**Kick-off: compact servo motor with built-in drive and holding brake**

Our dealers sell drive axes to builders of small packaging and handling machines. These customers want fewer cabinets and cables. They need a brushless servo motor with its drive and holding brake built in. Plan for 5,000 a year at a factory cost near €400.

**Performance**
- 2.0 N m continuous and 6.0 N m for one second, at 3,000 rpm from 48 V DC.
- The brake holds at least 3.5 N m without power.
- Radial load of 400 N at the middle of the shaft end; 20,000 h bearing life.
- Absolute position within a turn.

**Interfaces**
- Mounting face: 70 h7 pilot, four 5.5 mm holes on a 90 mm circle.
- Shaft end 19 h6 x 35 mm, M6 centre thread to DIN 332 DS.
- An optional 20 x 30 x 4 mm shaft seal must fit without other changes.
- Customers' hybrid cables have two supply, four safety and four bus contacts. At least two motors run at rated load from one supply cable.
- Two separate torque-off signals. Losing either removes torque and sets the brake.

**Room and mass**
- Body within 90 mm wide and 150 mm long behind the mounting face, cable outlet excluded from the length.
- No more than 125 mm from the underside to the top of the cable outlet.
- At most 3.2 kg.

**Surroundings**
- Air up to 40 °C, motor on a metal plate 250 mm square. The frame stays below 90 °C at rated load.
- Body IP65; IP21 is enough at the shaft, which faces into the machine.

**Dealers and users**
- The installer points the cables forward, back or to either side without opening the motor.
- An operator can see the status from any side.
- A dealer can exchange the drive with hand tools, without disturbing the bearings.

# The design

**1. What the numbers ask for**

Rated output is 2.0 N m × 314 rad/s = 628 W. I allow 690 W of input, so 62 W becomes heat and the supply gives 690 / 48 = 14.4 A. Two motors draw 28.8 A, so each supply contact must carry 30 A.

Three load cases size the structure: 6 N m at the shaft, 400 N at 17.5 mm ahead of the mounting face, and the shut brake.

**2. Drive behind the motor, not on top**

The drive needs a room about 34 mm deep. On top of an 81 mm frame, with 19.6 mm of connector head above it, the motor would stand 135 mm high against a limit of 125. Behind the motor, the same room gives a body of 136 mm against 150.

A smaller motor with a gear stage would add play and more parts to pay for. The rotor therefore sits directly on the output shaft.

**3. Getting 2 N m from a 35 mm pack**

- The rotor is 45 mm across and 35 mm long. Rated shear at its surface is 2.0 / (2 × 55.7 cm³) = 18 kPa, which suits a motor without a fan.
- Twelve teeth face ten surface magnets across 0.5 mm of air and 0.25 mm of banding tape.
- At an estimated 0.148 N m/A, 2 N m takes 13.5 A. Two parallel paths of 1.0 mm wire carry 6.75 / 0.785 = 8.6 A/mm².
- The voltage between lines at 3,000 rpm is 0.148 / √3 × 314 = 27 V, or 38 V at the crest. That leaves room under 48 V.
- The field alternates at 250 Hz, so the stator sheets are 0.35 mm thick. The rotor sees a steadier field and takes 0.5 mm sheets.

Winding through the bore would need slot openings and space for a needle. Instead, a star of teeth is open to the outside. Finished coils of 25 turns are pushed on, and a yoke is shrunk over them. Bridges 0.5 mm thick hold the teeth together at the bore. They leak some flux, which I accept.

**4. A brake between the rotor and the rear bearing**

Behind the rear bearing, the 23 mm long brake would carry the encoder magnet out on an overhang. In front of the rotor, its leads would have to pass the stator. I put it behind the rotor, screwed to the rear shield.

A permanent-magnet brake has no play but needs its release current kept within a window. A spring brake only needs enough current.

- Springs: 8 × 9.4 N/mm × 3.8 mm = 286 N.
- Two faces at a mean radius of 24 mm hold 3.5 N m from a friction of 0.255. The phenolic lining has about 0.4 at rest on dry steel.
- Ground 6 mm spacers, less a 3 mm disc and a 2.8 mm armature, leave a 0.2 mm air gap.
- The disc slides on a 28 mm square hub. Hub and armature slots together give about 0.8° of play.

**5. Shaft and bearings**

The bearing centres are 84.1 mm apart. The 400 N load puts 400 × 115.6 / 84.1 = 550 N on the front bearing and 150 N on the rear.

A 6204 with a 12.7 kN rating lasts (12,700 / 550)³ million turns, or about 68,000 h at 3,000 rpm. Bending at its centre is 12.6 N m, or 16 MPa in a 20 mm shaft of C45.

The rear 6202 locates the shaft. The front bearing floats against a 90 N wave spring, so heat can lengthen the shaft. The spring holds the rear bearing against the shield's lip. A forward pull above 90 N takes up 0.1 mm of end play. With the spring's force, the rear bearing carries about 0.56 × 150 + 2 × 90 = 264 N; rated at 7.65 kN, it outlasts the front one.

**6. A light frame in three metal pieces**

The flange, housing and shield are aluminium. With the cover they weigh about 0.7 kg; in steel they would weigh about 2 kg and break the mass limit.

A cast pot would need draft along its 62 mm depth: 1° takes 1.1 mm from a wall that is 3.0 mm at the corner flutes. An extruded tube has no draft and can be bored through in one chucking.

Four M3 × 75 screws tie flange and shield together over the tube. At about 2 kN each, friction resists 4 × 2,000 × 0.15 × 0.037 = 44 N m. The flange is 80 mm square, which leaves 5.4 mm from each mounting hole to the side.

At 5,000 a year, the cost aim favours die-cast A380 for flange, shield and cover over milling them from solid. Machining is kept to the seats, joint faces and holes.

**7. A drive that comes off with the cover**

Both boards stand on posts in the rear cover. Six transistors press on a milled pedestal through a pad squeezed from 1.0 to 0.7 mm. The cover meets the warm frame only at a silicone strip and four small bosses with their screws.

The strip is translucent and runs all round, so it shows the status lamps on every side and seals the cover as well. The bosses stop the cover after 0.6 mm of squeeze.

The encoder magnet on the shaft's tail faces a sensor on the nearer board, without a cable.

**8. Wires that survive closing and swivelling**

- Three 3 mm copper pins run from the winding board, under a flat on the brake, into sockets on the power board. They carry 13.5 / 7.07 = 1.9 A/mm² and enter 6.6 mm as the cover closes.
- Brake and thermistor have short leads with plugs.
- A bought twin connector takes one cable in and one out. It swivels 100° one way and 200° the other, which covers all four directions.
- Five leads pass through the swivel. The floor of a silicone sleeve grips them, so the twist stays above the plugs.
- One torque-off channel blocks the gate signals and the other cuts the gate supply. Either one also cuts the brake coil's current, so the brake closes.

**Making**
- Flange, shield, cover: die cast, then machined.
- Housing: extruded, sawn, bored.
- Shaft: turned, keyway milled, seats ground.
- Laminations, balance plates, armature, counterplate: stamped; the two brake plates are ground.
- Brake body: turned and milled. Hub: sintered. Disc: hot pressed, faced and broached.
- End caps and board ring: injection moulded PBT-GF30.
- Light strip, grommet, lead sleeve: moulded silicone.
- Magnet holder: turned brass. Phase pins: cut from copper wire, silver plated. Brake springs: coiled. Thermal pad: die cut.
- Boards: etched and populated FR4.
- Bought: bearings, magnets, wire, connector, plugs, seals, screws.

**Assembly**
1. Fit the coils to the teeth, shrink on the yoke, add the winding board, impregnate, and shrink the stator into the housing along its dowel.
2. Build and balance the rotor. Press on the front bearing and the magnet holder.
3. Lower the stator over the rotor on a guide. Slide on the closed brake, then press on the rear bearing by its inner ring and fit its retaining ring.
4. Fit the shield, brake screws, flange and tie screws, then the grommet, encoder magnet and light strip.
5. Build the drive in the open cover. Hold it 25 mm back, connect two plugs, push it home and fit four screws.

To exchange the drive, a dealer reverses step 5 and aligns the encoder afterwards. The bearings stay shut.

**Check against the brief**

| Target | Verdict |
|---|---|
| 2.0 and 6.0 N m, 3,000 rpm | To be tested; current and voltage allow the rated point, peak torque at full speed is open until the winding's voltage drop at 59 A crest is worked out and added to the 38 V |
| Brake 3.5 N m | To be tested; it needs a friction of 0.255, and the lining has about 0.4 |
| 400 N, 20,000 h | Met for bearing fatigue: 68,000 h at the front; grease life to be tested |
| Absolute position | To be tested |
| Face, shaft end, optional seal | Met: 70 h7 pilot, four 5.5 mm holes on 90 mm; 19 h6 x 35 mm with M6 DS centre; 30 H8 seat, 7.5 mm deep for the 4 mm seal |
| Cables; two motors per supply | Contact counts met: 2, 4 and 4. 28.8 A of 30 A rests on the allowed 690 W, so the losses and the contacts' rating when warm must be settled first; warming of the links in the head to be tested |
| Torque-off | To be tested |
| Width, length, height | Met: 81 of 90 mm (85.5 with the connector pointing sideways), 136 of 150 and 111.6 of 125 mm |
| 3.2 kg | Estimated 2.7 kg; to be weighed |
| Frame below 90 °C | Estimated 72 to 80 °C; to be tested |
| IP65 body, IP21 shaft | To be tested |
| Cable directions | Swivel range met; twisting of the five leads at 180° to be tested |
| Visible status | Strip shows on all four sides; the lamps are still to be placed on a board, and brightness to be tested |
| Drive exchange | Met for the mechanical work: four screws, two plugs; aligning the encoder at the dealer's to be tested |
| €400 | Not costed; parts and labour must be added up before release. Castings, extruded housing and the double-duty strip serve it |

Weak spots:
- One motor at peak torque and full speed draws 6 × 314 / 48 = 39 A plus losses for a second through 30 A contacts, so chained motors should not peak together. Two that do draw 78 A plus losses, and repeated peaks could burn the first motor's contacts. Each drive's software must therefore limit its own supply current to 14.4 A rms over repeated peaks, which would keep two motors within 28.8 A rms; that limit is yet to be written. One-second peaks at full speed then start at least (39 / 14.4)² = 7.3 s apart. The limit doesn't keep two motors from peaking together once. This stays open: the machine's control must keep the peaks apart, and the connector's maker must say what the contacts bear for a second.
- The shut brake has 0.8° of play.
- Pointing straight back, the connector overhangs the body by 32 mm.

design.py (build123d, millimetres) builds the pieces and their assembly, and ends with product, the parts list, where each made piece names the folder of its shop programs. Its other words: bodies: what moves as one, the first standing still; joins: how the copies of a body hold; joints: a tree, each at 0 in the pose drawn; holds_by: the pair that keeps a setting, or hand, or load; stops: copies that meet at the end of a range; springs: their two ends; cables: drawn only; order: each copy with the way it comes from, and how far; show: about six seconds of the product at work; stands: false if it is held, hung or bolted down; mounted: what a wall, door or bench holds; part_of: the larger machine; in_place: wound, tied or threaded where it sits; yearly: how many are made in a year; spec: the ratings, loads, sizes and flows of such a product; drives: what moves each axis; tolerances: datums, sizes and fits that matter, by piece. Part 1 of 3:

FILE: design.py
"""Integrated brushless servo motor: 80 mm flange, holding brake, drive in the rear cover, swivelling twin connector.

Pieces on the motor's axis are drawn with Z along it toward the rear and Y up. A station is a distance behind the mounting face.
"""

from functools import cache
from math import cos, hypot, radians, sin, sqrt, tan

from build123d import *


# Outline of the frame
HALF, CROWN, CORNER_R = 40, 0.5, 5
AXIS_Z = HALF + CROWN
BODY_L = 136
STOCK = 0.5  # on cast faces that are machined
LEAD_IN = 0.5

FLANGE_T, FLANGE_DRAFT = 10, 0.25
PILOT_D, PILOT_H = 70, 3
MOUNT_CIRCLE, MOUNT_HOLE = 90, 5.5
POCKET_R0, POCKET_R1, POCKET_ANGLE, POCKET_CORNER, POCKET_FLOOR = 18.5, 31, 73, 2.5, 3
SEAL_D, SEAL_FLOOR, SHAFT_HOLE = 30, 4.5, 22  # the optional 20 x 30 x 4 shaft seal stands on this floor, wholly over the shaft's ground 20
TIE_AT, TIE_NOTCH_D, TIE_SEAT, TIE_L = (22, 35.7), 8.2, 3.8, 75
M3_CLEAR = 3.4
FRONT_BEARING, FRONT_BEARING_AT = (20, 47, 14), 7  # 6204: bore, outside, width; it floats against the wave spring
FRONT_HUB_D, FRONT_HUB_END, FRONT_WEB_AT = 54.6, 18.5, 5.5
WAVE_BORE, WAVE_D, WAVE_T = 40, 46.5, 0.5
SPIGOT_L, SPIGOT_WALL, RIB_T, RIB_END = 6, 2.4, 2.4, 13
FLANGE_SLOT, FLANGE_SLOT_W, FLANGE_SLOT_DEPTH = ((32.1, 24.1), (36.2, 18.8)), 3, 7

# Housing
HOUSING_L = 62
FLUTE_WALL, FLUTE_RIM, FLUTE_R, RIM_R = 26.5, 37.8, 6, 1
FRONT_BORE, STATOR_D, EXTRUDED_BORE = 73, 74, 71.6
SPIGOT_PLAY, TIE_CHANNEL_D = 0.05, 3.6
DOWEL_D, DOWEL_L, DOWEL_AT, DOWEL_TIP = 3, 4, 56, 36.2  # ISO 2338, in the underside: it clocks the stator
DOWEL_HOLE = DOWEL_D - 0.03  # tight enough to hold and seal the dowel in the stretched, warm wall
CORD, GLAND_DEPTH, GLAND_W = 1.5, 1.15, 1.9  # O-rings and their seats

# Rear shield; its depths count from its front face
SHIELD_AT = FLANGE_T + HOUSING_L
CONE_FROM, CONE_TO, BAND_FROM = 5, 16.3, 10.5
REAR_HALF, STRIP_HALF = 39.9, 39.7
SHIELD_SPIGOT_L, SHIELD_BORE = 5, 70
BRAKE_PILOT_AT, BRAKE_SEAT, SHIELD_FLOOR = 19, 20.5, 24
ROOM_HALF, ROOM_R = 36.7, 16  # the room for the electronics
REAR_BEARING, END_PLAY = (15, 35, 11), 0.1  # 6202: it locates the rotor, between the brake's body and the shield's lip
REAR_BEARING_AT = SHIELD_AT + BRAKE_SEAT + END_PLAY
REAR_LIP_AT = BRAKE_SEAT + END_PLAY + REAR_BEARING[2]
REAR_HUB_D, REAR_HUB_END, REAR_LIP_D = 41.5, 34.6, 25
WINDOW_HALF, WINDOW_TOP, WINDOW_R = 13.6, -22.4, 34.2  # passes the phase pins, and the brake's and thermistor's leads with their plugs on
GROMMET_L, GROMMET_RIM = 3, 1.5
CORE_OUT_R, CORE_OUT_FLOOR, LUMP_AT, LUMP_HOLE = 37.8, 13, (35.8, 21.3), 4.4
BOSS_D, BOSS_FOOT_D, BOSS_H, BOSS_PILOT_L = 5.2, 5.8, 3.5, 1.7  # four pilots centre the cover, and with it the angle sensor
TIE_THREAD, BOSS_THREAD, DRILL_PAST = 8, 7, 2

# Light strip: each face steps back along the middle of a side
STRIP_AT, STRIP_T, FRONT_STEP, REAR_STEP = 100, 2, 1, 2
STEP_FROM, STEP_TO = 22, 28
STRIP_INNER_HALF, STRIP_INNER_R, STRIP_SQUEEZE = 34.5, 12, 0.3

# Rear cover; its depths count from its front face at the corners
COVER_AT = STRIP_AT + STRIP_T
COVER_L = BODY_L - COVER_AT
COVER_GRID, SKIRT_L, SKIRT_HALF, SCALLOP_AT, SCALLOP_FROM, SCALLOP_TO = 71, 16, 38.8, 10, 21, 30
DOME_HALF, DOME_END_HALF, DOME_R, DOME_EDGE = 38.9, 37.5, 20.5, 1
COVER_FLOOR, FLOOR_HALF, FLOOR_R = 31.3, 35, 18
FIELD_HALF, FIELD_R, FIELD_DEPTH, FIELD_TAB = 33.5, 16.5, 0.5, (9, 6)  # sunk field in the end face
PEDESTAL_W, PEDESTAL_L = 50, 7.5  # heat from the transistors enters here
POST_GRID, POST_D, POST_THREAD, POST_DRILL_PAST = 48, 6.5, 5.2, 0.8  # the boards stand on the cover, which the light strip keeps off the warm frame
SWIVEL_AT, BLOCK_TOP, BLOCK_W, BLOCK_R, BLOCK_RIDGE = 123.1, 51.5, 25.2, 3, 0.4
BLOCK_HOLE, BASE_GRID, BASE_THREAD = 20, 19.8, 8  # the connector's flange: 20 H11, four M2.5 on 19.8 mm
SLEEVE_BORE, SLEEVE_L, SLEEVE_FLOOR = 17.6, 13.5, 3  # lines the opening; its floor grips the leads against the swivel's twist and holds the supply plug down
SUPPLY_WIRE, QUAD_WIRE, SAFETY_WIRE, THIN_WIRE = 2.6, 2.2, 1.8, 1
LINK_WIRE = 2  # solid 2.5 mm2, enamelled and formed: the supply's links from barrel to barrel
QUAD_AT, SAFETY_AT = (2.8, -6), (0, -6.6)  # where they pass the sleeve's floor

# Twin connector; heights count from the top of the block, lengths from the swivel's axis
BASE_W, BASE_T, BASE_SEAT, BASE_SPIGOT_L, COLLAR_D, NECK_D, NECK_BORE = 25.7, 5.1, 3, 3, 22, 17.4, 13.4
SNAP_BORE, SNAP_D, SNAP_T, SNAP_GAP, SNAP_AT, SNAP_ROOT_D = 16.4, 18.5, 0.8, 4, -1.85, 15.2  # the ring closes to 17.3 in its groove and passes the base's 17.5
HEAD_AT, BARREL_Z, BARREL_PITCH, LOBE_D = 8.3, 10.3, 19.2, 18.6
HEAD_FRONT, HEAD_REAR, TAPER_FROM, BARREL_FRONT, BARREL_D, BARREL_BORE = 34.3, 12.9, 9.7, 45, 16, 14.2
CHIN_FROM, CHIN_TO, SWING_R = 9, 19, 17.6
SWIVEL_RANGE, LUG_ANGLE = (-100, 200), 30
INSERT_BACK, INSERT_FACE, INSERT_RIM = 31, 41.5, 44.2
SUPPLY_CONTACTS = [(-3.4, -1), (3.4, -1)]  # on the input's face: 2 (plus) left, 1 (return) right; the output's sockets are the mirror image
SAFETY_CONTACTS = [(0, -2.3), (-2.3, -4.6), (0, -5.1), (2.3, -4.6)]
BUS_CONTACTS = [(x, z) for x in (-1.15, 1.15) for z in (2.9, 5.2)]

# Stator: a star of twelve teeth takes layer-wound coils from outside, and the yoke is shrunk over it
CORE_AT, LAMINATION_T, LAMINATIONS = 24.5, 0.35, 100
CORE_L = LAMINATION_T * LAMINATIONS
TEETH, STATOR_BORE = 12, 46
SHRINK = 0.1  # the housing outgrows the core by 0.04 at full heat
TOOTH_W, TOOTH_NECK, YOKE_AT, ROOT_AT, BRIDGE_W, BRIDGE_T, SLOT_R = 6.4, 24.15, 32.8, 33.8, 2.6, 0.5, 0.4
ROOT_PRESS, ROOT_PLAY = 0.01, 0.04
NOTCHES, NOTCH_FLOOR = {270: DOWEL_D + 0.1, 30: 2, 150: 2}, 36  # angle and width: the widest runs on the housing's dowel, and all three take the board's ring
LINER_T, CAP_T, CAP_BORE, FENCE_H = 0.2, 1.2, 46.2, 1.5
RING_H, RING_D, EAR_T, EAR_R, NOSE_L, PEG_D, PEG_H, PEG_R = 6.5, 70, 1.5, 36.9, 1.5, 1.5, 2, 33.9
COIL_FROM, COIL_TO, COIL_GAP, COIL_BUILD, WIRE_D, TAIL_R, TAIL_PITCH = 24.35, 32.5, 0.3, 4, 1, 27, 4.4  # layers of 7, 7, 7 and 4 turns
RING_BOARD_D, RING_BOARD_BORE, BOARD_T = 69.6, 47.6, 1.6
RING_BOARD_AT = CORE_AT + CORE_L + RING_H
PEG_HOLE, WIRE_HOLE = PEG_D + 0.2, WIRE_D + 0.3
THERMISTOR_R, THERMISTOR_ANGLE, THERMISTOR_HOLE, THERMISTOR_PAD = 27.5, 225, 0.7, (-10.8, -30)
PHASE_PITCH, PHASE_Y, PHASE_PIN_D, PHASE_PIN_L, PHASE_HOLE, PHASE_TUBE_D, PHASE_TUBE_L = 6, -31, 3, 58.5, 3.2, 3.6, 48
PHASE_PIN_AT = RING_BOARD_AT - 0.3
PHASE_PINS = [(k * PHASE_PITCH, PHASE_Y) for k in (-1, 0, 1)]

# Rotor: ten surface magnets
ROTOR_SHEET = 0.5
ROTOR_SHEETS = round(CORE_L / ROTOR_SHEET)
POLES, ROTOR_D, TAPE_T, MAGNET_FLAT, MAGNET_W, NIB_H = 10, 45, 0.25, 19.2, 11.4, 0.5
LIGHTENING_D, LIGHTENING_R, BALANCE_D, BALANCE_T = 4.5, 15, 44, 2
PRESS = 0.04  # interference of the rotor's parts on the shaft

SHAFT_D, SHAFT_L, SHAFT_THREAD, SHAFT_DRILL = 19, 35, 16, 21
CENTRE_D, CENTRE_CONE_D, CENTRE_NECK_D, CENTRE_NECK_L = 10.5, 9.6, 6.4, 5
COLLAR_SHAFT_D, CORE_SEAT_D, HUB_SEAT_D, BRAKE_NECK_D = 26, 22, 20, 19.4
SHAFT_RING_D, SHAFT_RING_T, SHAFT_GROOVE_W, SHAFT_RING_EDGE = 14.3, 1, 1.1, 1.1  # DIN 471 15
KEYWAY_W, KEYWAY_FLOOR, KEY_PLAY = 4, 8.3, 0.12
TAIL_HOLE, TAIL_HOLE_L, TAIL_DRILL = 9, 7, 9
SHAFT_RING_AT = REAR_BEARING_AT + REAR_BEARING[2]
SHAFT_END = SHAFT_RING_AT + SHAFT_GROOVE_W + SHAFT_RING_EDGE

# Spring-applied brake
BRAKE_D, BRAKE_RELIEF_D, BRAKE_BORE, BRAKE_L, BRAKE_FLAT = 64, 63.6, 22, 14.3, 28.5
BRAKE_COIL_R0, BRAKE_COIL_R1, BRAKE_COIL_DEPTH, BRAKE_LEAD_D, BRAKE_LEAD_R = 19, 26.5, 10.8, 3.5, 24.4
BRAKE_COIL_SUNK, WRAP_T, LEAD_TUBE_BORE = 0.3, 0.25, 2.4
BRAKE_CIRCLE_R, BRAKE_THREAD = 29.2, 8.5
SPRINGS, SPRING_R, SPRING_D, SPRING_WIRE, SPRING_COILS, SPRING_FREE, SPRING_POCKET_D, SPRING_POCKET_L = 8, 15, 5, 0.8, 6, 14, 5.3, 10
AIR_GAP, PLATE_T, DISC_T, DISC_D, SPACER_D = 0.2, 2.8, 3, 52, 5
DISC_BOSS_D, DISC_BOSS_L, DISC_RELIEF, DISC_LEAD_IN, SLOT_PLAY = 42, 2.5, 0.3, 0.8, 0.1
COUNTER_D, COUNTER_BORE, SINK_D = 68, 44, 6.72
HUB_W, HUB_R, HUB_L, HUB_PLAY, HUB_CLEAR = 28, 4, 7, 0.1, 0.8
BRAKE_AT = SHIELD_AT + BRAKE_SEAT - BRAKE_L
ARMATURE_AT = BRAKE_AT - AIR_GAP - PLATE_T
DISC_AT = ARMATURE_AT - DISC_T
COUNTER_AT = DISC_AT - PLATE_T
HUB_AT = ARMATURE_AT - HUB_CLEAR - HUB_L

# Encoder and boards
HOLDER_D, HOLDER_H, HOLDER_STEM, TARGET_D, TARGET_T = 12, 1.2, 6, 6, 2.5
CONTROL_AT, STANDOFF_L = 109, 16
POWER_AT = CONTROL_AT + BOARD_T + STANDOFF_L
CONTROL_REAR, POWER_REAR = CONTROL_AT + BOARD_T, POWER_AT + BOARD_T
CONTROL_HALF, POWER_HALF, BOARD_R, BOARD_HOLE = 33.5, 34.5, 17.3, 3.2
CONTROL_NOTCH = (20, -27)  # for the phase pins: width, and where its floor lies
FET_W, FET_L, FET_T, FET_Y, LEG_PITCH, FET_PITCH, PAD_T, PAD_GAP = 5, 6, 0.7, -4, 18, 7, 1, 0.7
FETS = [(leg * LEG_PITCH + side * FET_PITCH / 2, FET_Y) for leg in (-1, 0, 1) for side in (-1, 1)]
POST_AT = POWER_REAR - COVER_AT
PEDESTAL_AT = POST_AT + FET_T + PAD_GAP
SUPPLY_AT, SIGNAL_AT, STACK_AT, BRAKE_PLUG_AT, THERMISTOR_PLUG_AT = (0, 23), (0, 20), (28, 0), (27.5, -4), (-26, 14)
SUPPLY_PITCH, PIN_HOLE, STACK_ROWS = 7.2, 2.7, 12
SUPPLY_PINS = [(way * SUPPLY_PITCH / 2, SUPPLY_AT[1] - 16.35) for way in (-1, 1)]  # XT60PW
PHASE_SOCKET_D, PHASE_SOCKET_L, PHASE_SOCKET_DEPTH = 5, 9, 7.5


def spun(point, angle):
    """A point turned about the origin."""
    c, s = cos(radians(angle)), sin(radians(angle))
    return (point[0] * c - point[1] * s, point[0] * s + point[1] * c)


def round_of(point, count, start=0):
    """Even copies of a point round the origin."""
    return [spun(point, start + 360 * k / count) for k in range(count)]


def level(z):
    return Plane.XY.offset(z)


def half_section(points):
    """A profile of (radius, z) points, ready to revolve about Z; a third number rounds that corner."""
    with BuildSketch(Plane.XZ) as section:
        Polygon(*[point[:2] for point in points], align=None)
        for r, z, radius in [point for point in points if len(point) > 2]:
            fillet(section.vertices().sort_by_distance((r, z, 0))[0], radius)
    return section.sketch


def crowned(z, half, crown, corner=CORNER_R):
    """The frame's square at height z, its sides bowed out by the crown."""
    with BuildSketch(level(z)) as outline:
        with BuildLine():
            for turn in range(0, 360, 90):
                side = [spun(p, turn) for p in ((half, -half), (half + crown, 0), (half, half))]
                ThreePointArc(*side) if crown else Line(side[0], side[2])
        make_face()
        fillet(outline.vertices(), corner)
    return outline.sketch


def square(z, half, corner):
    with BuildSketch(level(z)) as outline:
        RectangleRounded(2 * half, 2 * half, corner)
    return outline.sketch


def flute(z, out=0.0):
    """What one corner flute takes from the frame, moved outward by out."""
    wall, rim, far = FLUTE_WALL + out, FLUTE_RIM + out, HALF + 8
    with BuildSketch(level(z)) as cut:
        Polygon((wall, wall), (rim, wall), (rim + 5, wall - 5), (far, wall - 5), (far, far), (wall - 5, far), (wall - 5, rim + 5), (wall, rim), align=None)
        fillet(cut.vertices().sort_by_distance((wall, wall, 0))[1:3], RIM_R)
        fillet(cut.vertices().sort_by_distance((wall, wall, 0))[0], FLUTE_R)
    return cut.sketch


def stepped(corners, middle, start=STEP_FROM, end=STEP_TO, below=-20, reach=HALF + 8):
    """All that lies ahead of a seam which runs at one height round the corners and at another along the middle of each side."""
    with BuildPart() as ahead:
        for plane, mode in ((Plane.XZ, Mode.ADD), (Plane.YZ, Mode.ADD if middle > corners else Mode.INTERSECT)):
            with BuildSketch(plane):
                with BuildLine():
                    Polyline((-end, corners), (-reach, corners), (-reach, below), (reach, below), (reach, corners), (end, corners))
                    Line((-start, middle), (start, middle))
                    for way in (-1, 1):
                        Spline((way * start, middle), (way * end, corners), tangents=((way, 0), (way, 0)))
                make_face()
            extrude(amount=reach, both=True, mode=mode)
    return ahead.part


def drilled(d, depth, point=140):
    """A blind hole from z = 0 along -Z, with the drill's point."""
    with BuildPart() as hole:
        revolve(half_section([(0, 0), (0, -depth - d / 2 / tan(radians(point / 2))), (d / 2, -depth), (d / 2, 0)]), Axis.Z)
    return hole.part


def tapped(d, pitch, length, past=DRILL_PAST):
    """A blind tapped hole from z = 0 along -Z: the thread, and the tap drill beyond it."""
    with BuildPart() as hole:
        Cylinder(d / 2, length, align=(Align.CENTER, Align.CENTER, Align.MAX))
        add(drilled(d - pitch, length + past))
    return hole.part


TIES = round_of(TIE_AT, 4)
LUMPS = round_of(LUMP_AT, 4)
MOUNTS = round_of((MOUNT_CIRCLE / 2, 0), 4, 45)
CORNERS = round_of((COVER_GRID / 2, COVER_GRID / 2), 4)
POSTS = round_of((POST_GRID / 2, POST_GRID / 2), 4)
BASE_HOLES = round_of((BASE_GRID / 2, BASE_GRID / 2), 4)
BRAKE_FRONT_HOLES = round_of((BRAKE_CIRCLE_R, 0), 3, 90)
BRAKE_REAR_HOLES = round_of((BRAKE_CIRCLE_R, 0), 3, 75)
SPRING_POCKETS = round_of((SPRING_R, 0), SPRINGS)
FACING_FRONT = (180, 0, 0)


# Frame


def face_pocket(z, inset):
    """One of the curved pockets in the pilot's face."""
    with BuildSketch(level(z)) as pocket:
        Circle(POCKET_R1 - inset)
        Circle(POCKET_R0 + inset, mode=Mode.SUBTRACT)
        apex = inset / sin(radians(POCKET_ANGLE / 2))
        Polygon((apex, 0), *[(apex + x, y) for x, y in (spun((50, 0), way * POCKET_ANGLE / 2) for way in (-1, 1))], align=None, mode=Mode.INTERSECT)
        fillet(pocket.vertices(), POCKET_CORNER - inset)
    return pocket.sketch


def tie_notch(z, inset):
    """The notch in the flange's rim that sinks a tie screw's head."""
    radius, (x, y) = TIE_NOTCH_D / 2 - inset, TIE_AT
    with BuildSketch(level(z)) as notch:
        with BuildLine():
            ThreePointArc((x - radius, y), (x, y - radius), (x + radius, y))
            Polyline((x + radius, y), (x + radius, y + 3.5), (x + radius + 2.5, y + 7), (x - radius - 2.5, y + 7), (x - radius, y + 3.5), (x - radius, y))
        make_face()
        fillet([v for v in notch.vertices() if abs(v.Y - y - 3.5) < 0.01], 3)
    return notch.sketch


def flange_core_out(more):
    """A slot in the heavy place beside a mounting hole, which the housing covers."""
    with BuildPart() as slot:
        with BuildSketch(level(FLANGE_T + 1)):
            with BuildLine():
                Line(*FLANGE_SLOT)
                offset(amount=FLANGE_SLOT_W / 2 + more)
            make_face()
        extrude(amount=-FLANGE_SLOT_DEPTH - 1 - more, taper=2.5)
    return slot.part


@cache
def flange_casting():
    """The front flange as it leaves the die."""
    seat, hub, spigot, top = FRONT_BEARING[1] / 2, FRONT_HUB_D / 2, FRONT_BORE / 2, FLANGE_T + STOCK
    nose, spigot_end, hub_end = -PILOT_H - STOCK, FLANGE_T + SPIGOT_L + STOCK, FRONT_HUB_END + STOCK
    with BuildPart() as casting:
        loft([crowned(-STOCK, HALF - FLANGE_DRAFT, CROWN, CORNER_R - FLANGE_DRAFT), crowned(top, HALF, CROWN)], ruled=True)
        revolve(half_section([(0, nose), (PILOT_D / 2 + 0.4, nose), (PILOT_D / 2 + 0.6, 0), (spigot + 0.6, top), (spigot + 0.4, spigot_end), (hub, spigot_end), (hub, hub_end), (0, hub_end)]), Axis.Z)
        with BuildPart(mode=Mode.SUBTRACT) as trough:
            revolve(half_section([(hub + 0.3, FRONT_WEB_AT), (spigot - SPIGOT_WALL - 0.4, FRONT_WEB_AT), (spigot - SPIGOT_WALL + 0.5, hub_end + 1), (hub - 0.3, hub_end + 1)]), Axis.Z)
            fillet(trough.edges().group_by(Axis.Z)[0], 1)
            for turn in (0, 90):  # ribs
                with BuildSketch(Plane.XZ.rotated((0, 0, turn))):
                    Polygon((-RIB_T / 2 - 0.4, 0), (RIB_T / 2 + 0.4, 0), (RIB_T / 2 - 0.3, RIB_END), (-RIB_T / 2 + 0.3, RIB_END), align=None)
                extrude(amount=HALF, both=True, mode=Mode.SUBTRACT)
        revolve(half_section([(0, nose), (SEAL_D / 2 - 0.3, nose), (SEAL_D / 2 - 0.75, SEAL_FLOOR - 0.4, 0.6), (SHAFT_HOLE / 2 - 0.6, SEAL_FLOOR - 0.4), (SHAFT_HOLE / 2 - 0.5, FRONT_WEB_AT + 0.4),
                              (seat - 0.75, FRONT_WEB_AT + 0.4, 0.6), (seat - 0.25, hub_end), (0, hub_end)]), Axis.Z, mode=Mode.SUBTRACT)
        with BuildPart(mode=Mode.PRIVATE) as pocket:
            loft([face_pocket(-PILOT_H - 1, -0.1), face_pocket(POCKET_FLOOR, 0.6)], ruled=True)
            fillet(pocket.edges().group_by(Axis.Z)[-1], 1.4)
        with BuildPart(mode=Mode.PRIVATE) as notch:
            loft([tie_notch(-1, -0.05), tie_notch(TIE_SEAT, 0.25)], ruled=True)
        with PolarLocations(0, 4):
            add([pocket.part, notch.part], mode=Mode.SUBTRACT)
        with Locations(*[(x, y, FLANGE_T / 2) for x, y in MOUNTS]):
            Cone(MOUNT_HOLE / 2 - 0.7, MOUNT_HOLE / 2 - 0.25, FLANGE_T + 2, mode=Mode.SUBTRACT)
        with PolarLocations(0, 4):  # cored out under the housing
            add(flange_core_out(0), mode=Mode.SUBTRACT)
    return casting.part


def flange_front_profile():
    """Turned from the front: mounting face and pilot."""
    return [(60, 0), (PILOT_D / 2, 0), (PILOT_D / 2, -PILOT_H + 1.2), (PILOT_D / 2 - 0.7, -PILOT_H), (SEAL_D / 2 + 0.3, -PILOT_H)]


def flange_seal_profile():
    return [(SEAL_D / 2 + 0.3, -PILOT_H), (SEAL_D / 2, -PILOT_H + 0.5), (SEAL_D / 2, SEAL_FLOOR), (SHAFT_HOLE / 2, SEAL_FLOOR), (SHAFT_HOLE / 2, FRONT_WEB_AT)]


def flange_seat_profile():
    seat = FRONT_BEARING[1] / 2
    return [(seat + LEAD_IN, FRONT_HUB_END), (seat, FRONT_HUB_END - LEAD_IN), (seat, FRONT_WEB_AT), (SHAFT_HOLE / 2, FRONT_WEB_AT)]


def flange_spigot_profile():
    spigot, end = (FRONT_BORE - SPIGOT_PLAY) / 2, FLANGE_T + SPIGOT_L
    return [(spigot - SPIGOT_WALL - 1, end), (spigot - LEAD_IN, end), (spigot, end - LEAD_IN), (spigot, FLANGE_T), (60, FLANGE_T)]


def make_front_flange():
    with BuildPart() as flange:
        add(flange_casting())
        revolve(half_section([(0, -9), (60, -9), *flange_front_profile(), *flange_seal_profile()[1:], *flange_seat_profile()[-2::-1], (FRONT_HUB_D / 2 + 2, FRONT_HUB_END),
                              (FRONT_HUB_D / 2 + 2, FLANGE_T + SPIGOT_L), *flange_spigot_profile(), (60, 30), (0, 30)]), Axis.Z, mode=Mode.SUBTRACT)
        with BuildSketch():
            with Locations(*MOUNTS):
                Circle(MOUNT_HOLE / 2)
            with Locations(*TIES):
                Circle(M3_CLEAR / 2)
        extrude(amount=FLANGE_T, mode=Mode.SUBTRACT)
    return flange.part


@cache
def housing_section():
    """The extruded section's outline, with the four channels for the tie screws."""
    with BuildSketch() as section:
        add(crowned(0, HALF, CROWN))
        with PolarLocations(0, 4):
            add(flute(0), mode=Mode.SUBTRACT)
        fillet([v for v in section.vertices() if max(abs(v.X), abs(v.Y)) > HALF], RIM_R)
        with Locations(*TIES):
            Circle(TIE_CHANNEL_D / 2, mode=Mode.SUBTRACT)
    return section.sketch


def housing_bore_profile():
    """From the rear: O-ring seat, stator seat, the stator's shoulder, front bore, O-ring seat."""
    rear, front, shoulder = STATOR_D / 2, FRONT_BORE / 2, CORE_AT - FLANGE_T
    return [(rear + GLAND_W, HOUSING_L), (rear + GLAND_W, HOUSING_L - GLAND_DEPTH), (rear + 0.3, HOUSING_L - GLAND_DEPTH), (rear, HOUSING_L - GLAND_DEPTH - 0.3), (rear, shoulder),
            (front, shoulder), (front, GLAND_DEPTH), (front + GLAND_W, GLAND_DEPTH), (front + GLAND_W, 0)]


def make_housing():
    with BuildPart() as housing:
        extrude(housing_section(), HOUSING_L)
        revolve(half_section([(0, 0), (0, HOUSING_L), *housing_bore_profile()]), Axis.Z, mode=Mode.SUBTRACT)
        with BuildSketch(Plane.XZ):
            with Locations((0, DOWEL_AT - FLANGE_T)):
                Circle(DOWEL_HOLE / 2)
        extrude(amount=AXIS_Z + 1, mode=Mode.SUBTRACT)
    return housing.part


@cache
def shield_flutes():
    """The flutes, run out against a cone."""
    root = (FLUTE_WALL + FLUTE_R) * sqrt(2) - FLUTE_R
    tip = (REAR_HALF - CORNER_R) * sqrt(2) + CORNER_R
    slope = (CONE_TO - CONE_FROM) / (tip - root)
    with BuildPart() as flutes:
        with BuildPart(mode=Mode.PRIVATE) as one:
            loft([flute(-2, -0.08), flute(CONE_TO + 2, 0.72)], ruled=True)
            revolve(half_section([(0, CONE_FROM - 2 * slope), (root - 2, CONE_FROM - 2 * slope), (tip + 1, CONE_TO + slope), (80, CONE_TO + slope), (80, 30), (0, 30)]), Axis.Z, mode=Mode.SUBTRACT)
        with PolarLocations(0, 4):
            add(one.part)
    return flutes.part


def lead_window(z, inset=0.0):
    with BuildSketch(level(z)) as window:
        Circle(WINDOW_R - inset)
        with Locations((0, WINDOW_TOP - inset)):
            Rectangle(2 * (WINDOW_HALF - inset), WINDOW_R, align=(Align.CENTER, Align.MAX), mode=Mode.INTERSECT)
        fillet(window.vertices(), 1.5 - inset)
    return window.sketch


def corner_pocket(z, inset):
    """The crescent between the brake's chamber and a corner of the shield."""
    half, corner = ROOM_HALF - 0.6 - inset, ROOM_R - 0.6 - inset
    with BuildSketch(level(z)) as pocket:
        RectangleRounded(2 * half, 2 * half, corner)
        Rectangle(2 * HALF, 2 * HALF, align=(Align.MIN, Align.MIN), mode=Mode.INTERSECT)
        Circle(CORE_OUT_R + inset, mode=Mode.SUBTRACT)
        fillet(pocket.vertices().sort_by_distance((0, 0, 0))[:2], 1.6 - inset)
    return pocket.sketch


@cache
def shield_casting():
    """The rear shield as it leaves the die."""
    rim, seat, spigot, bore = STRIP_AT - SHIELD_AT, REAR_BEARING[1] / 2, STATOR_D / 2, SHIELD_BORE / 2
    nose = -SHIELD_SPIGOT_L - STOCK
    with BuildPart() as casting:
        loft([crowned(-STOCK, HALF, CROWN), crowned(BAND_FROM, REAR_HALF, CROWN - 0.05), crowned(CONE_TO + 0.2, REAR_HALF - 0.06, 0.05), crowned(rim + 2, STRIP_HALF - 0.06, 0.05)], ruled=True)
        add(stepped(rim, rim + FRONT_STEP), mode=Mode.INTERSECT)
        add(shield_flutes(), mode=Mode.SUBTRACT)
        revolve(half_section([(0, nose), (spigot + 0.4, nose), (spigot + 0.6, 0), (0, 0)]), Axis.Z)
        loft([square(SHIELD_FLOOR, ROOM_HALF - 0.3, ROOM_R - 0.3), square(rim + 2, ROOM_HALF + 0.1, ROOM_R + 0.1)], ruled=True, mode=Mode.SUBTRACT)
        revolve(half_section([(0, SHIELD_FLOOR - 1), (REAR_HUB_D / 2 + 2, SHIELD_FLOOR - 1), (REAR_HUB_D / 2 + 2, SHIELD_FLOOR), (REAR_HUB_D / 2 + 0.4, SHIELD_FLOOR, 0.8), (REAR_HUB_D / 2, REAR_HUB_END, 0.8), (0, REAR_HUB_END)]), Axis.Z)
        with Locations(*[(x, y, rim + (BOSS_H + STOCK) / 2) for x, y in CORNERS]):
            Cone(BOSS_FOOT_D / 2, BOSS_FOOT_D / 2 - 0.12, BOSS_H + STOCK)
        revolve(half_section([(0, nose), (bore + 0.2, nose), (bore - 0.6, BRAKE_PILOT_AT, 0.8), (BRAKE_D / 2 - 0.4, BRAKE_PILOT_AT), (BRAKE_D / 2 - 0.5, BRAKE_SEAT - STOCK), (seat - 0.25, BRAKE_SEAT - STOCK),
                              (seat - 0.75, REAR_LIP_AT - 0.4, 0.6), (REAR_LIP_D / 2 + 0.15, REAR_LIP_AT - 0.4), (REAR_LIP_D / 2, REAR_HUB_END), (0, REAR_HUB_END)]), Axis.Z, mode=Mode.SUBTRACT)
        extrude(lead_window(BRAKE_PILOT_AT - 0.5), SHIELD_FLOOR - BRAKE_PILOT_AT + 0.5, taper=3, mode=Mode.SUBTRACT)
        with BuildPart(mode=Mode.PRIVATE) as corner:  # cored out of the heavy corners
            loft([corner_pocket(SHIELD_FLOOR + 0.1, 0), corner_pocket(CORE_OUT_FLOOR, 0.55)], ruled=True)
        with PolarLocations(0, 4):
            add(corner.part, mode=Mode.SUBTRACT)
        with Locations(*[(x, y, 4.5) for x, y in LUMPS]):
            Cone(LUMP_HOLE / 2, LUMP_HOLE / 2 - 0.55, 11, mode=Mode.SUBTRACT)
        with Locations(*[(x, y, 2.5) for x, y in TIES]):  # leads for the tap drill
            Cone(1.27, 0.95, 7, mode=Mode.SUBTRACT)
    return casting.part


def shield_spigot_profile():
    spigot = (STATOR_D - SPIGOT_PLAY) / 2
    return [(SHIELD_BORE / 2 - 1, -SHIELD_SPIGOT_L), (spigot - LEAD_IN, -SHIELD_SPIGOT_L), (spigot, -SHIELD_SPIGOT_L + LEAD_IN), (spigot, 0), (50, 0)]


def shield_seat_profile():
    """From the front: the brake's pilot and seat, the bearing's bore and lip."""
    pilot, seat = BRAKE_D / 2 + 0.03, REAR_BEARING[1] / 2
    return [(pilot + 0.3, BRAKE_PILOT_AT), (pilot, BRAKE_PILOT_AT + 0.3), (pilot, BRAKE_SEAT), (seat + 0.3, BRAKE_SEAT), (seat, BRAKE_SEAT + 0.3), (seat, REAR_LIP_AT), (REAR_LIP_D / 2 - 0.5, REAR_LIP_AT)]


def make_rear_shield():
    boss_top = STRIP_AT - SHIELD_AT + BOSS_H
    with BuildPart() as shield:
        add(shield_casting())
        revolve(half_section([(0, -9), (0, REAR_LIP_AT), *shield_seat_profile()[::-1], (BRAKE_D / 2 + 0.33, -SHIELD_SPIGOT_L), *shield_spigot_profile(), (50, -9)]), Axis.Z, mode=Mode.SUBTRACT)
        with BuildSketch(level(boss_top - BOSS_PILOT_L)):
            with Locations(*CORNERS):
                Circle(BOSS_FOOT_D)
                Circle(BOSS_D / 2, mode=Mode.SUBTRACT)
        extrude(amount=BOSS_H, mode=Mode.SUBTRACT)
        with Locations(*[(x, y, boss_top) for x, y in CORNERS]):
            Cylinder(BOSS_FOOT_D, 2, align=(Align.CENTER, Align.CENTER, Align.MIN), mode=Mode.SUBTRACT)
            add(tapped(3, 0.5, BOSS_THREAD), mode=Mode.SUBTRACT)
        with Locations(*[Location((x, y, 0), FACING_FRONT) for x, y in TIES]):
            add(tapped(3, 0.5, TIE_THREAD), mode=Mode.SUBTRACT)
        with BuildSketch(level(BRAKE_SEAT)):
            with Locations(*BRAKE_REAR_HOLES):
                Circle(M3_CLEAR / 2)
        extrude(amount=SHIELD_FLOOR - BRAKE_SEAT, mode=Mode.SUBTRACT)
    return shield.part


def make_window_grommet():
    """Lines the shield's window: three holes steady the phase pins, and two notches take the thin leads. Z from the shield's floor."""
    with BuildPart() as grommet:
        extrude(lead_window(0, 0.15), -GROMMET_L)
        with BuildSketch():
            add(lead_window(0, -0.8))
            with Locations((0, WINDOW_TOP)):
                Rectangle(4 * WINDOW_HALF, 2, align=(Align.CENTER, Align.MIN), mode=Mode.SUBTRACT)
        extrude(amount=GROMMET_RIM)
        with BuildSketch():
            with Locations(*PHASE_PINS):
                Circle(PHASE_TUBE_D / 2 - 0.05)
            with Locations((0, 2 - BRAKE_LEAD_R)):
                SlotCenterToCenter(4, LEAD_TUBE_BORE + 0.2, rotation=90)
            with Locations((THERMISTOR_PAD[0] - 2, THERMISTOR_PAD[1])):
                SlotCenterToCenter(6, THIN_WIRE + 0.4)
        extrude(amount=GROMMET_L, both=True, mode=Mode.SUBTRACT)
    return grommet.part


def make_light_strip():
    """Translucent, and the cover's gasket as well: drawn at its free thickness."""
    with BuildPart() as strip:
        with BuildSketch(level(-1)):
            RectangleRounded(2 * STRIP_HALF, 2 * STRIP_HALF, CORNER_R)
            RectangleRounded(2 * STRIP_INNER_HALF, 2 * STRIP_INNER_HALF, STRIP_INNER_R, mode=Mode.SUBTRACT)
            with Locations(*CORNERS):
                Circle(BOSS_FOOT_D / 2 + 0.05, mode=Mode.SUBTRACT)
        extrude(amount=STRIP_T + REAR_STEP + 2)
        add(stepped(STRIP_T + STRIP_SQUEEZE, STRIP_T + REAR_STEP + STRIP_SQUEEZE), mode=Mode.INTERSECT)
        add(stepped(-STRIP_SQUEEZE, FRONT_STEP - STRIP_SQUEEZE), mode=Mode.SUBTRACT)
    return strip.part


def block_plane(height):
    """A plane across the swivel's axis, on the cover, looking up."""
    return Plane((0, height, SWIVEL_AT - COVER_AT), x_dir=(1, 0, 0), z_dir=(0, 1, 0))


def cover_room():
    with BuildPart() as room:
        loft([square(-1, ROOM_HALF + 0.06, FLOOR_R), square(COVER_FLOOR, FLOOR_HALF, FLOOR_R)], ruled=True)
        fillet(room.edges().group_by(Axis.Z)[-1], 1.2)
        with BuildSketch(level(PEDESTAL_AT - STOCK)):
            with Locations((0, FET_Y)):
                RectangleRounded(PEDESTAL_W, PEDESTAL_L, 2)
        extrude(amount=COVER_FLOOR - PEDESTAL_AT + 1, taper=-4, mode=Mode.SUBTRACT)
        post_h = COVER_FLOOR - POST_AT + STOCK
        with Locations(*[(x, y, COVER_FLOOR - post_h / 2) for x, y in POSTS]):
            Cone(POST_D / 2, POST_D / 2 + 0.35, post_h, mode=Mode.SUBTRACT)
        with Locations(*[(x, y, POST_AT + 1.5) for x, y in POSTS]):  # leads for the tap drill
            Cone(1.25, 0.98, 5)
    return room.part


def block_section(height, half, corner):
    """The block's square, with a ridge up the middle of its left and right sides."""
    with BuildSketch(block_plane(height)) as section:
        Polygon((half, -half), (half + BLOCK_RIDGE, 0), (half, half), (-half, half), (-half - BLOCK_RIDGE, 0), (-half, -half), align=None)
        fillet([v for v in section.vertices() if abs(v.Y) > 1], corner)
    return section.sketch


def cover_block():
    with BuildPart() as block:
        loft([block_section(FLOOR_HALF + 0.4, BLOCK_W / 2 + 0.2, BLOCK_R + 0.2), block_section(BLOCK_TOP + STOCK, BLOCK_W / 2 - 0.1, BLOCK_R - 0.1)], ruled=True)
    return block.part


@cache
def cover_casting():
    """The rear cover as it leaves the die."""
    with BuildPart() as casting:
        loft([square(0, STRIP_HALF, CORNER_R), square(SKIRT_L, SKIRT_HALF, CORNER_R - 0.9)], ruled=True)
        add(stepped(SKIRT_L + 0.001, SCALLOP_AT, SCALLOP_FROM, SCALLOP_TO), mode=Mode.INTERSECT)
        with BuildPart() as dome:
            loft([square(0, DOME_HALF, DOME_R), square(COVER_L, DOME_END_HALF, DOME_R)], ruled=True)
            fillet(dome.edges().group_by(Axis.Z)[-1], DOME_EDGE)
        add(cover_block())
        add(stepped(0, REAR_STEP), mode=Mode.SUBTRACT)
        add(cover_room(), mode=Mode.SUBTRACT)
        with BuildSketch(level(COVER_L - FIELD_DEPTH)) as field:
            RectangleRounded(2 * FIELD_HALF, 2 * FIELD_HALF, FIELD_R)
            Polygon((-FIELD_TAB[0], FIELD_HALF - FIELD_TAB[1]), (FIELD_TAB[0], FIELD_HALF - FIELD_TAB[1]), (FIELD_TAB[0] + 5, FIELD_HALF + 1), (-FIELD_TAB[0] - 5, FIELD_HALF + 1), align=None, mode=Mode.SUBTRACT)
            fillet([v for v in field.vertices() if v.Y > FIELD_HALF - FIELD_TAB[1] - 1 and abs(v.X) < FIELD_HALF - FIELD_R - 0.5], 2)
        extrude(amount=1, mode=Mode.SUBTRACT)
        with Locations(block_plane(BLOCK_TOP - 9)):
            Cone(BLOCK_HOLE / 2 - 0.9, BLOCK_HOLE / 2 - 0.25, 20, mode=Mode.SUBTRACT)
        with Locations(*[(x, y, SKIRT_L / 2) for x, y in CORNERS]):
            Cone(M3_CLEAR / 2 - 0.45, M3_CLEAR / 2 - 0.1, SKIRT_L + 1, mode=Mode.SUBTRACT)
    return casting.part


def make_rear_cover():
    with BuildPart() as cover:
        add(cover_casting())
        with BuildSketch(level(PEDESTAL_AT)):
            with Locations((0, FET_Y)):
                Rectangle(PEDESTAL_W + 2, PEDESTAL_L + 2)
        extrude(amount=-1, mode=Mode.SUBTRACT)
        with Locations(*[Location((x, y, POST_AT), FACING_FRONT) for x, y in POSTS]):
            Cylinder(POST_D / 2 + 1, 1, align=(Align.CENTER, Align.CENTER, Align.MIN), mode=Mode.SUBTRACT)
            add(tapped(3, 0.5, POST_THREAD, POST_DRILL_PAST), mode=Mode.SUBTRACT)
        with Locations(*[Location((x, y, 0), FACING_FRONT) for x, y in CORNERS]):
            CounterBoreHole(M3_CLEAR / 2, BOSS_D / 2 + 0.05, BOSS_H - STRIP_T, SKIRT_L + 1)
        with Locations(block_plane(BLOCK_TOP)):
            Box(BLOCK_W + 2, BLOCK_W + 2, 2, align=(Align.CENTER, Align.CENTER, Align.MIN), mode=Mode.SUBTRACT)
            Cylinder(BLOCK_HOLE / 2, BLOCK_TOP - FLOOR_HALF + 1.5, align=(Align.CENTER, Align.CENTER, Align.MAX), mode=Mode.SUBTRACT)
            with Locations(*BASE_HOLES):
                add(tapped(2.5, 0.45, BASE_THREAD), mode=Mode.SUBTRACT)
    return cover.part


def make_lead_sleeve():
    """A cup under the connector's base; each lead is pushed into its floor through a slit, which isn't drawn"""
    with BuildPart() as sleeve:
        revolve(half_section([(0, 0), (BLOCK_HOLE / 2 - 0.4, 0), (BLOCK_HOLE / 2 + 0.1, 1), (BLOCK_HOLE / 2 + 0.1, SLEEVE_L), (SLEEVE_BORE / 2, SLEEVE_L), (SLEEVE_BORE / 2, SLEEVE_FLOOR, 0.6), (0, SLEEVE_FLOOR)]), Axis.Z)
        with BuildSketch():
            for way in (-1, 1):
                with Locations((way * SUPPLY_PITCH / 2, SUPPLY_LEVEL - SWIVEL_AT)):
                    Circle(SUPPLY_WIRE / 2)
                with Locations((way * QUAD_AT[0], QUAD_AT[1])):
                    Circle(QUAD_WIRE / 2)
            with Locations(SAFETY_AT):
                Circle(SAFETY_WIRE / 2)
        extrude(amount=SLEEVE_FLOOR, mode=Mode.SUBTRACT)
    return sleeve.part


def shaft_profile():
    """The outside from tip to tail, as (radius, station)."""
    end, seat, collar, core, hub, neck, tail = (d / 2 for d in (SHAFT_D, FRONT_BEARING[0], COLLAR_SHAFT_D, CORE_SEAT_D + PRESS, HUB_SEAT_D + PRESS, BRAKE_NECK_D, REAR_BEARING[0]))
    shoulder, pack, c = FRONT_BEARING_AT + FRONT_BEARING[2], CORE_AT - BALANCE_T, LEAD_IN
    pack_end = CORE_AT + CORE_L + BALANCE_T + 0.5
    return [(end - c, -SHAFT_L), (end, -SHAFT_L + c), (end, 0), (seat - 0.3, 0), (seat, c), (seat, shoulder), (collar, shoulder), (collar, pack), (core, pack), (core, pack_end), (core - 0.3, pack_end + 1),
            (core - 0.3, HUB_AT), (hub, HUB_AT), (hub, HUB_AT + HUB_L + 0.3), (neck, HUB_AT + HUB_L + 1.3), (neck, REAR_BEARING_AT), (tail, REAR_BEARING_AT), (tail, SHAFT_END - c), (tail - c, SHAFT_END)]


def shaft_reliefs():
    """Grooves as (station of the near flank, diameter): a relief at each ground shoulder, and the retaining ring's."""
    shoulder = FRONT_BEARING_AT + FRONT_BEARING[2]
    return [(-SHAFT_GROOVE_W, SHAFT_D - 0.4), (shoulder - SHAFT_GROOVE_W, FRONT_BEARING[0] - 0.4), (REAR_BEARING_AT, REAR_BEARING[0] - 0.4), (SHAFT_RING_AT, SHAFT_RING_D)]


def make_shaft():
    guard = (CENTRE_D - CENTRE_CONE_D) / 2 / tan(radians(60))
    cone = guard + (CENTRE_CONE_D - CENTRE_NECK_D) / 2 / tan(radians(30))
    with BuildPart() as shaft:
        revolve(half_section([(0, -SHAFT_L), *shaft_profile(), (0, SHAFT_END)]), Axis.Z)
        for station, d in shaft_reliefs():
            with BuildSketch(level(station)):
                Circle(d / 2 + 1)
                Circle(d / 2, mode=Mode.SUBTRACT)
            extrude(amount=SHAFT_GROOVE_W, mode=Mode.SUBTRACT)
        revolve(half_section([(r, z - SHAFT_L) for r, z in ((0, 0), (CENTRE_D / 2, 0), (CENTRE_CONE_D / 2, guard), (CENTRE_NECK_D / 2, cone), (CENTRE_NECK_D / 2, CENTRE_NECK_L), (3, CENTRE_NECK_L + 0.1), (3, SHAFT_THREAD), (0, SHAFT_THREAD))]), Axis.Z, mode=Mode.SUBTRACT)
        with Locations(Location((0, 0, -SHAFT_L), FACING_FRONT)):
            add(drilled(5, SHAFT_DRILL), mode=Mode.SUBTRACT)
        with Locations((0, 0, SHAFT_END)):
            add(drilled(TAIL_HOLE - 0.2, TAIL_DRILL), mode=Mode.SUBTRACT)
            CounterSinkHole(TAIL_HOLE / 2, TAIL_HOLE / 2 + 0.6, TAIL_HOLE_L, 60)
        with BuildSketch(Plane.YZ.offset(KEYWAY_FLOOR)):
            with Locations((0, (CORE_AT + REAR_BEARING_AT + KEYWAY_W) / 2)):
                SlotCenterToCenter(REAR_BEARING_AT + KEYWAY_W - CORE_AT, KEYWAY_W, rotation=90)
        extrude(amount=5, mode=Mode.SUBTRACT)
    return shaft.part


# Twin connector, bought. Z is the swivel's axis, and the barrels point to -Y.


def stop_lug(angle, z0, z1):
    with BuildPart() as lug:
        with BuildSketch(Plane.XZ.rotated((0, 0, angle - LUG_ANGLE / 2))):
            Polygon((COLLAR_D / 2 + 0.1, z0), (HEAD_REAR - 0.3, z0), (HEAD_REAR - 0.3, z1), (COLLAR_D / 2 + 0.1, z1), align=None)
        revolve(axis=Axis.Z, revolution_arc=LUG_ANGLE)
    return lug.part


HEAD_LUG = 50  # where the head's stop lug stands, from +X


def make_connector_base():
    with BuildPart() as base:
        with BuildSketch():
            RectangleRounded(BASE_W, BASE_W, BLOCK_R)
        extrude(amount=BASE_T)
        with BuildSketch(level(BASE_SEAT)):
            with GridLocations(BASE_GRID + 2.5, BASE_GRID + 2.5, 2, 2):
                RectangleRounded(7.5, 7.5, 2.4)
        extrude(amount=BASE_T, mode=Mode.SUBTRACT)
        revolve(half_section([(0, -BASE_SPIGOT_L), (BLOCK_HOLE / 2 - 0.35, -BASE_SPIGOT_L), (BLOCK_HOLE / 2 - 0.05, 0.5 - BASE_SPIGOT_L), (BLOCK_HOLE / 2 - 0.05, 0), (COLLAR_D / 2, 0), (COLLAR_D / 2, HEAD_AT - 0.05), (0, HEAD_AT - 0.05)]), Axis.Z)
        add(stop_lug(HEAD_LUG + SWIVEL_RANGE[1] + LUG_ANGLE, BASE_T, HEAD_AT - 0.3))
        revolve(half_section([(0, -BASE_SPIGOT_L), (SNAP_D / 2 + 0.05, -BASE_SPIGOT_L), (SNAP_D / 2 + 0.05, -1), (NECK_D / 2 + 0.05, -1), (NECK_D / 2 + 0.05, HEAD_AT - 2.5), (SNAP_D / 2 + 0.4, HEAD_AT), (0, HEAD_AT)]), Axis.Z, mode=Mode.SUBTRACT)
        with BuildSketch():  # gland of the flange's O-ring
            Circle(BLOCK_HOLE / 2 + 1.5)
            Circle(BLOCK_HOLE / 2 + 0.15, mode=Mode.SUBTRACT)
        extrude(amount=0.78, mode=Mode.SUBTRACT)
        with Locations(*[(x, y, BASE_SEAT) for x, y in BASE_HOLES]):
            Hole(1.4, BASE_SEAT)
    return base.part


def head_shape(wall):
    """The head's two lobes, tapering to a round back; with a wall, the room inside."""
    radius, rear, lobe = LOBE_D / 2 - wall, HEAD_REAR - wall, BARREL_PITCH / 2
    front = HEAD_FRONT - wall
    with BuildPart() as head:
        with BuildSketch(Plane.XZ.offset(-HEAD_REAR - 1)) as section:
            with Locations((0, BARREL_Z)):
                with Locations((-lobe, 0), (lobe, 0)):
                    Circle(radius)
                Rectangle(2 * lobe, 2 * radius - 0.8)
        extrude(amount=front + HEAD_REAR + 1)
        with BuildSketch(level(-1)):
            side = lobe + radius + 0.1
            touch = spun((rear, 0), 26)
            with BuildLine():
                Polyline(touch, (side, -TAPER_FROM), (side, -front), (-side, -front), (-side, -TAPER_FROM), (-touch[0], touch[1]))
                ThreePointArc(touch, (0, rear), (-touch[0], touch[1]))
            make_face()
        extrude(amount=25, mode=Mode.INTERSECT)
        with BuildSketch(Plane.YZ):
            with BuildLine():
                chin = Spline((-CHIN_FROM - wall, HEAD_AT + wall), (-CHIN_TO - 2 - wall, wall + 0.9), tangents=((-1, -0.5), (-1, 0)))
                Polyline(chin @ 1, (-CHIN_TO - 2 - wall, -2), (20, -2), (20, HEAD_AT + wall), chin @ 0)
            make_face()
        extrude(amount=25, both=True, mode=Mode.SUBTRACT)
        with BuildSketch(level(-2)):
            Circle(SWING_R + wall)
        extrude(amount=HEAD_AT + wall + 1.99, mode=Mode.SUBTRACT)
    return head.part


def make_connector_head():
    neck, lobe = NECK_D / 2, BARREL_PITCH / 2
    with BuildPart() as head:
        add(head_shape(0))
        revolve(half_section([(0, -2.8), (neck - 0.4, -2.8), (neck, -2.3), (neck, SNAP_AT), (SNAP_ROOT_D / 2, SNAP_AT), (SNAP_ROOT_D / 2, SNAP_AT + SNAP_T), (neck, SNAP_AT + SNAP_T),
                              (neck, 3), (neck - 0.7, 3), (neck - 0.7, 4.4), (neck, 4.4), (neck, HEAD_AT + 0.5), (0, HEAD_AT + 0.5)]), Axis.Z)
        add(stop_lug(HEAD_LUG, BASE_T + 0.7, HEAD_AT + 0.2))
        add(head_shape(1.2), mode=Mode.SUBTRACT)
        with BuildSketch(level(-3)):
            Circle(NECK_BORE / 2)
        extrude(amount=HEAD_AT + 6, mode=Mode.SUBTRACT)
        with BuildSketch(Plane.XZ.offset(HEAD_FRONT)):
            with Locations((-lobe, BARREL_Z), (lobe, BARREL_Z)):
                Circle(BARREL_D / 2 - 0.4)
        extrude(amount=-2, mode=Mode.SUBTRACT)
        for angle, length in ((43, 26), (32, 23)):  # grip grooves along the lobes
            x, z = spun((LOBE_D / 2 + 0.1, 0), angle)
            with BuildSketch(Plane.XZ.offset(HEAD_FRONT - 1)):
                with Locations((lobe + x, BARREL_Z + z), (-lobe - x, BARREL_Z + z)):
                    Circle(0.35)
            extrude(amount=-length, mode=Mode.SUBTRACT)
        with BuildPart(mode=Mode.SUBTRACT):  # latch recesses
            with BuildSketch(level(HEAD_AT)):
                with Locations((15, 0), (-15, 0)):
                    Rectangle(5.6, 5.4)
            extrude(amount=8)
            add(head_shape(0.6), mode=Mode.SUBTRACT)
    return head.part


def make_swivel_ring():
    """The split ring that snaps the head's neck into the base."""
    with BuildPart() as ring:
        add(make_ring(SNAP_BORE, SNAP_D, SNAP_T))
        with Locations((NECK_D / 2, 0)):
            Box(4, SNAP_GAP, 2, mode=Mode.SUBTRACT)
    return ring.part


def make_connector_barrel():
    """Along Z from the head's front face, Y up."""
    length = BARREL_FRONT - HEAD_FRONT
    with BuildPart() as barrel:
        revolve(half_section([(BARREL_BORE / 2, -1.2), (BARREL_D / 2 - 0.4, -1.2), (BARREL_D / 2 - 0.4, 0), (BARREL_D / 2, 0), (BARREL_D / 2, length - 0.3), (BARREL_D / 2 - 0.3, length), (BARREL_BORE / 2, length)]), Axis.Z)
        with BuildSketch(Plane.YZ):  # the plug's catch, on the underside
            Polygon((-BARREL_D / 2 + 0.4, 3.3), (-BARREL_D / 2 + 0.4, 9), (-BARREL_D / 2 - 0.6, 4.3), (-BARREL_D / 2 - 0.6, 3.3), align=None)
        extrude(amount=1.5, both=True)
    return barrel.part

def make_connector_insert(sockets):
    """Two supply, four safety and four bus contacts; along Z from the head's front face, Y up."""
    back, face, rim = (length - HEAD_FRONT for length in (INSERT_BACK, INSERT_FACE, INSERT_RIM))
    with BuildPart() as insert:
        with BuildSketch(level(back)):
            Circle(BARREL_BORE / 2)
        extrude(amount=face - back)
        with BuildSketch(level(face)):
            Circle(BARREL_BORE / 2)
            Circle(BARREL_BORE / 2 - 0.5, mode=Mode.SUBTRACT)
            with Locations((0, BARREL_BORE / 2)):  # the plug's keyway
                Rectangle(1.6, 2, mode=Mode.SUBTRACT)
            Polygon((-5.6, 3.7), (-1.8, 1), (1.8, 1), (5.6, 3.7), (5.3, 4.2), (1.6, 1.6), (-1.6, 1.6), (-5.3, 4.2), align=None)
            if sockets:
                with Locations(*SUPPLY_CONTACTS):
                    Circle(2.1)
                with Locations(*SAFETY_CONTACTS, *BUS_CONTACTS):
                    Circle(0.9)
        extrude(amount=rim - face)
        with BuildSketch(level(face - 3)):
            with Locations(*SUPPLY_CONTACTS):
                Circle(1)
            with Locations(*SAFETY_CONTACTS, *BUS_CONTACTS):
                Circle(0.4)
        extrude(amount=8, mode=Mode.SUBTRACT)
    return insert.part


def make_contact_pin(d):
    with BuildPart() as pin:
        Cylinder(d / 2, INSERT_RIM - INSERT_FACE + 3, align=(Align.CENTER, Align.CENTER, Align.MIN))
        fillet(pin.edges().sort_by(Axis.Z)[-1], 0.35 * d)
    return pin.part


# Standard parts


def make_cap_screw(d, length):
    """ISO 4762"""
    head, key = {2.5: (4.5, 2), 3: (5.5, 2.5)}[d]
    with BuildPart() as screw:
        revolve(half_section([(0, -length), (0.38 * d, -length), (d / 2, -length + 0.12 * d), (d / 2, 0), (head / 2, 0), (head / 2, 0.9 * d), (head / 2 - 0.09 * d, d), (0, d)]), Axis.Z)
        with BuildSketch(level(d)):
            RegularPolygon(key / 2, 6, major_radius=False)
        extrude(amount=-0.55 * d, mode=Mode.SUBTRACT)
    return screw.part


def make_tie_screw():
    """ISO 14579 M3, with a T10 socket"""
    with BuildPart() as screw:
        revolve(half_section([(0, -TIE_L), (1.15, -TIE_L), (1.5, 0.35 - TIE_L), (1.5, 0), (2.75, 0), (2.75, 3, 0.4), (0, 3)]), Axis.Z)
        with BuildSketch(level(3)):
            Circle(1.4)
            with PolarLocations(1.55, 6):
                Circle(0.55, mode=Mode.SUBTRACT)
        extrude(amount=-1.3, mode=Mode.SUBTRACT)
    return screw.part


def make_sunk_screw(length):
    """ISO 10642 M3"""
    with BuildPart() as screw:
        revolve(half_section([(0, -length), (1.2, -length), (1.5, -length + 0.3), (1.5, 1.5 - SINK_D / 2), (SINK_D / 2, 0), (0, 0)]), Axis.Z)
        with BuildSketch():
            RegularPolygon(1, 6, major_radius=False)
        extrude(amount=-1.3, mode=Mode.SUBTRACT)
    return screw.part


def make_button_screw(length):
    """ISO 7380 M3"""
    with BuildPart() as screw:
        with BuildSketch(Plane.XZ):
            with BuildLine():
                Polyline((1.15, 1.65), (0, 1.65), (0, -length), (1.15, -length), (1.5, -length + 0.35), (1.5, 0), (2.85, 0), (2.85, 0.25))
                RadiusArc((2.85, 0.25), (1.15, 1.65), -3)
            make_face()
        revolve(axis=Axis.Z)
        with BuildSketch(level(1.65)):
            RegularPolygon(1, 6, major_radius=False)
        extrude(amount=-1, mode=Mode.SUBTRACT)
    return screw.part


def make_standoff():
    """M3, male and female, 5.5 across flats."""
    with BuildPart() as standoff:
        with BuildSketch():
            RegularPolygon(2.75, 6, major_radius=False)
        extrude(amount=STANDOFF_L)
        revolve(half_section([(0, 0), (0, -6), (1.2, -6), (1.5, -5.7), (1.5, 0)]), Axis.Z)
        with Locations((0, 0, STANDOFF_L)):
            Hole(1.5, 7)
    return standoff.part


def make_ring(bore, outside, length, edge=0.0):
    with BuildPart() as ring:
        with BuildSketch():
            Circle(outside / 2)
            Circle(bore / 2, mode=Mode.SUBTRACT)
        extrude(amount=length)
        if edge:
            chamfer(ring.edges().filter_by(GeomType.CIRCLE), edge)
    return ring.part


def bearing_split(bearing):
    return bearing[0] + 0.32 * (bearing[1] - bearing[0])


def make_inner_ring(bearing):
    return make_ring(bearing[0], bearing_split(bearing), bearing[2])


def make_outer_ring(bearing):
    """With the balls and seals, which lie a little under its faces."""
    inside, land, outside, width = bearing_split(bearing) / 2 + 0.05, bearing[1] / 2 - 2.8, bearing[1] / 2, bearing[2]
    with BuildPart() as ring:
        revolve(half_section([(inside, 0.3), (land, 0.3), (land, 0), (outside - 0.3, 0), (outside, 0.3), (outside, width - 0.3), (outside - 0.3, width), (land, width), (land, width - 0.3), (inside, width - 0.3)]), Axis.Z)
    return ring.part


def make_retaining_ring():
    """DIN 471, as seated."""
    band, eye = 2.2, SHAFT_RING_D / 2 + 1.6
    with BuildPart() as ring:
        with BuildSketch():
            Circle(SHAFT_RING_D / 2 + band)
            with Locations((-2.4, eye), (2.4, eye)):
                Circle(1.7)
                Circle(0.85, mode=Mode.SUBTRACT)
            Circle(SHAFT_RING_D / 2, mode=Mode.SUBTRACT)
            with Locations((0, eye)):
                Rectangle(1.6, 10, mode=Mode.SUBTRACT)
        extrude(amount=SHAFT_RING_T)
    return ring.part


def make_o_ring(bore, cord):
    with BuildPart() as ring:
        Torus((bore + cord) / 2, cord / 2)
    return ring.part


def make_wave_spring():
    """Three waves, 3 mm high when free; drawn a little higher than its room."""
    rise = (FRONT_BEARING_AT - FRONT_WEB_AT + 0.4 - WAVE_T) / 2
    with BuildPart() as spring:
        rims = [Edge.make_spline([Vector(*spun((r, 0), a), -0.2 + rise * (1 + cos(radians(3 * a)))) for a in range(0, 360, 15)], periodic=True) for r in (WAVE_BORE / 2, WAVE_D / 2)]
        extrude(Face.make_surface_from_curves(*rims), WAVE_T, dir=(0, 0, 1))
    return spring.part


def make_disc(d, length, edge):
    with BuildPart() as disc:
        Cylinder(d / 2, length, align=(Align.CENTER, Align.CENTER, Align.MIN))
        chamfer(disc.edges().filter_by(GeomType.CIRCLE), edge)
    return disc.part


# Stator. A tooth lies along +X.

SLOT_ANGLE = 180 / TEETH


def slot_corners():
    """One slot of the star, lying along +X and open to the outside: (x, y, corner radius)."""
    side = [(STATOR_BORE / 2 + BRIDGE_T, BRIDGE_W / 2, SLOT_R), *[(*spun((r, -TOOTH_W / 2), SLOT_ANGLE), SLOT_R) for r in (TOOTH_NECK, ROOT_AT + 1.5)]]
    return [*[(x, -y, r) for x, y, r in side], (ROOT_AT + 3, 0, SLOT_R), *side[::-1]]


def star_corners():
    """The twelve flats on which the teeth end."""
    return round_of(((ROOT_AT + ROOT_PRESS) / cos(radians(SLOT_ANGLE)), 0), TEETH, SLOT_ANGLE)
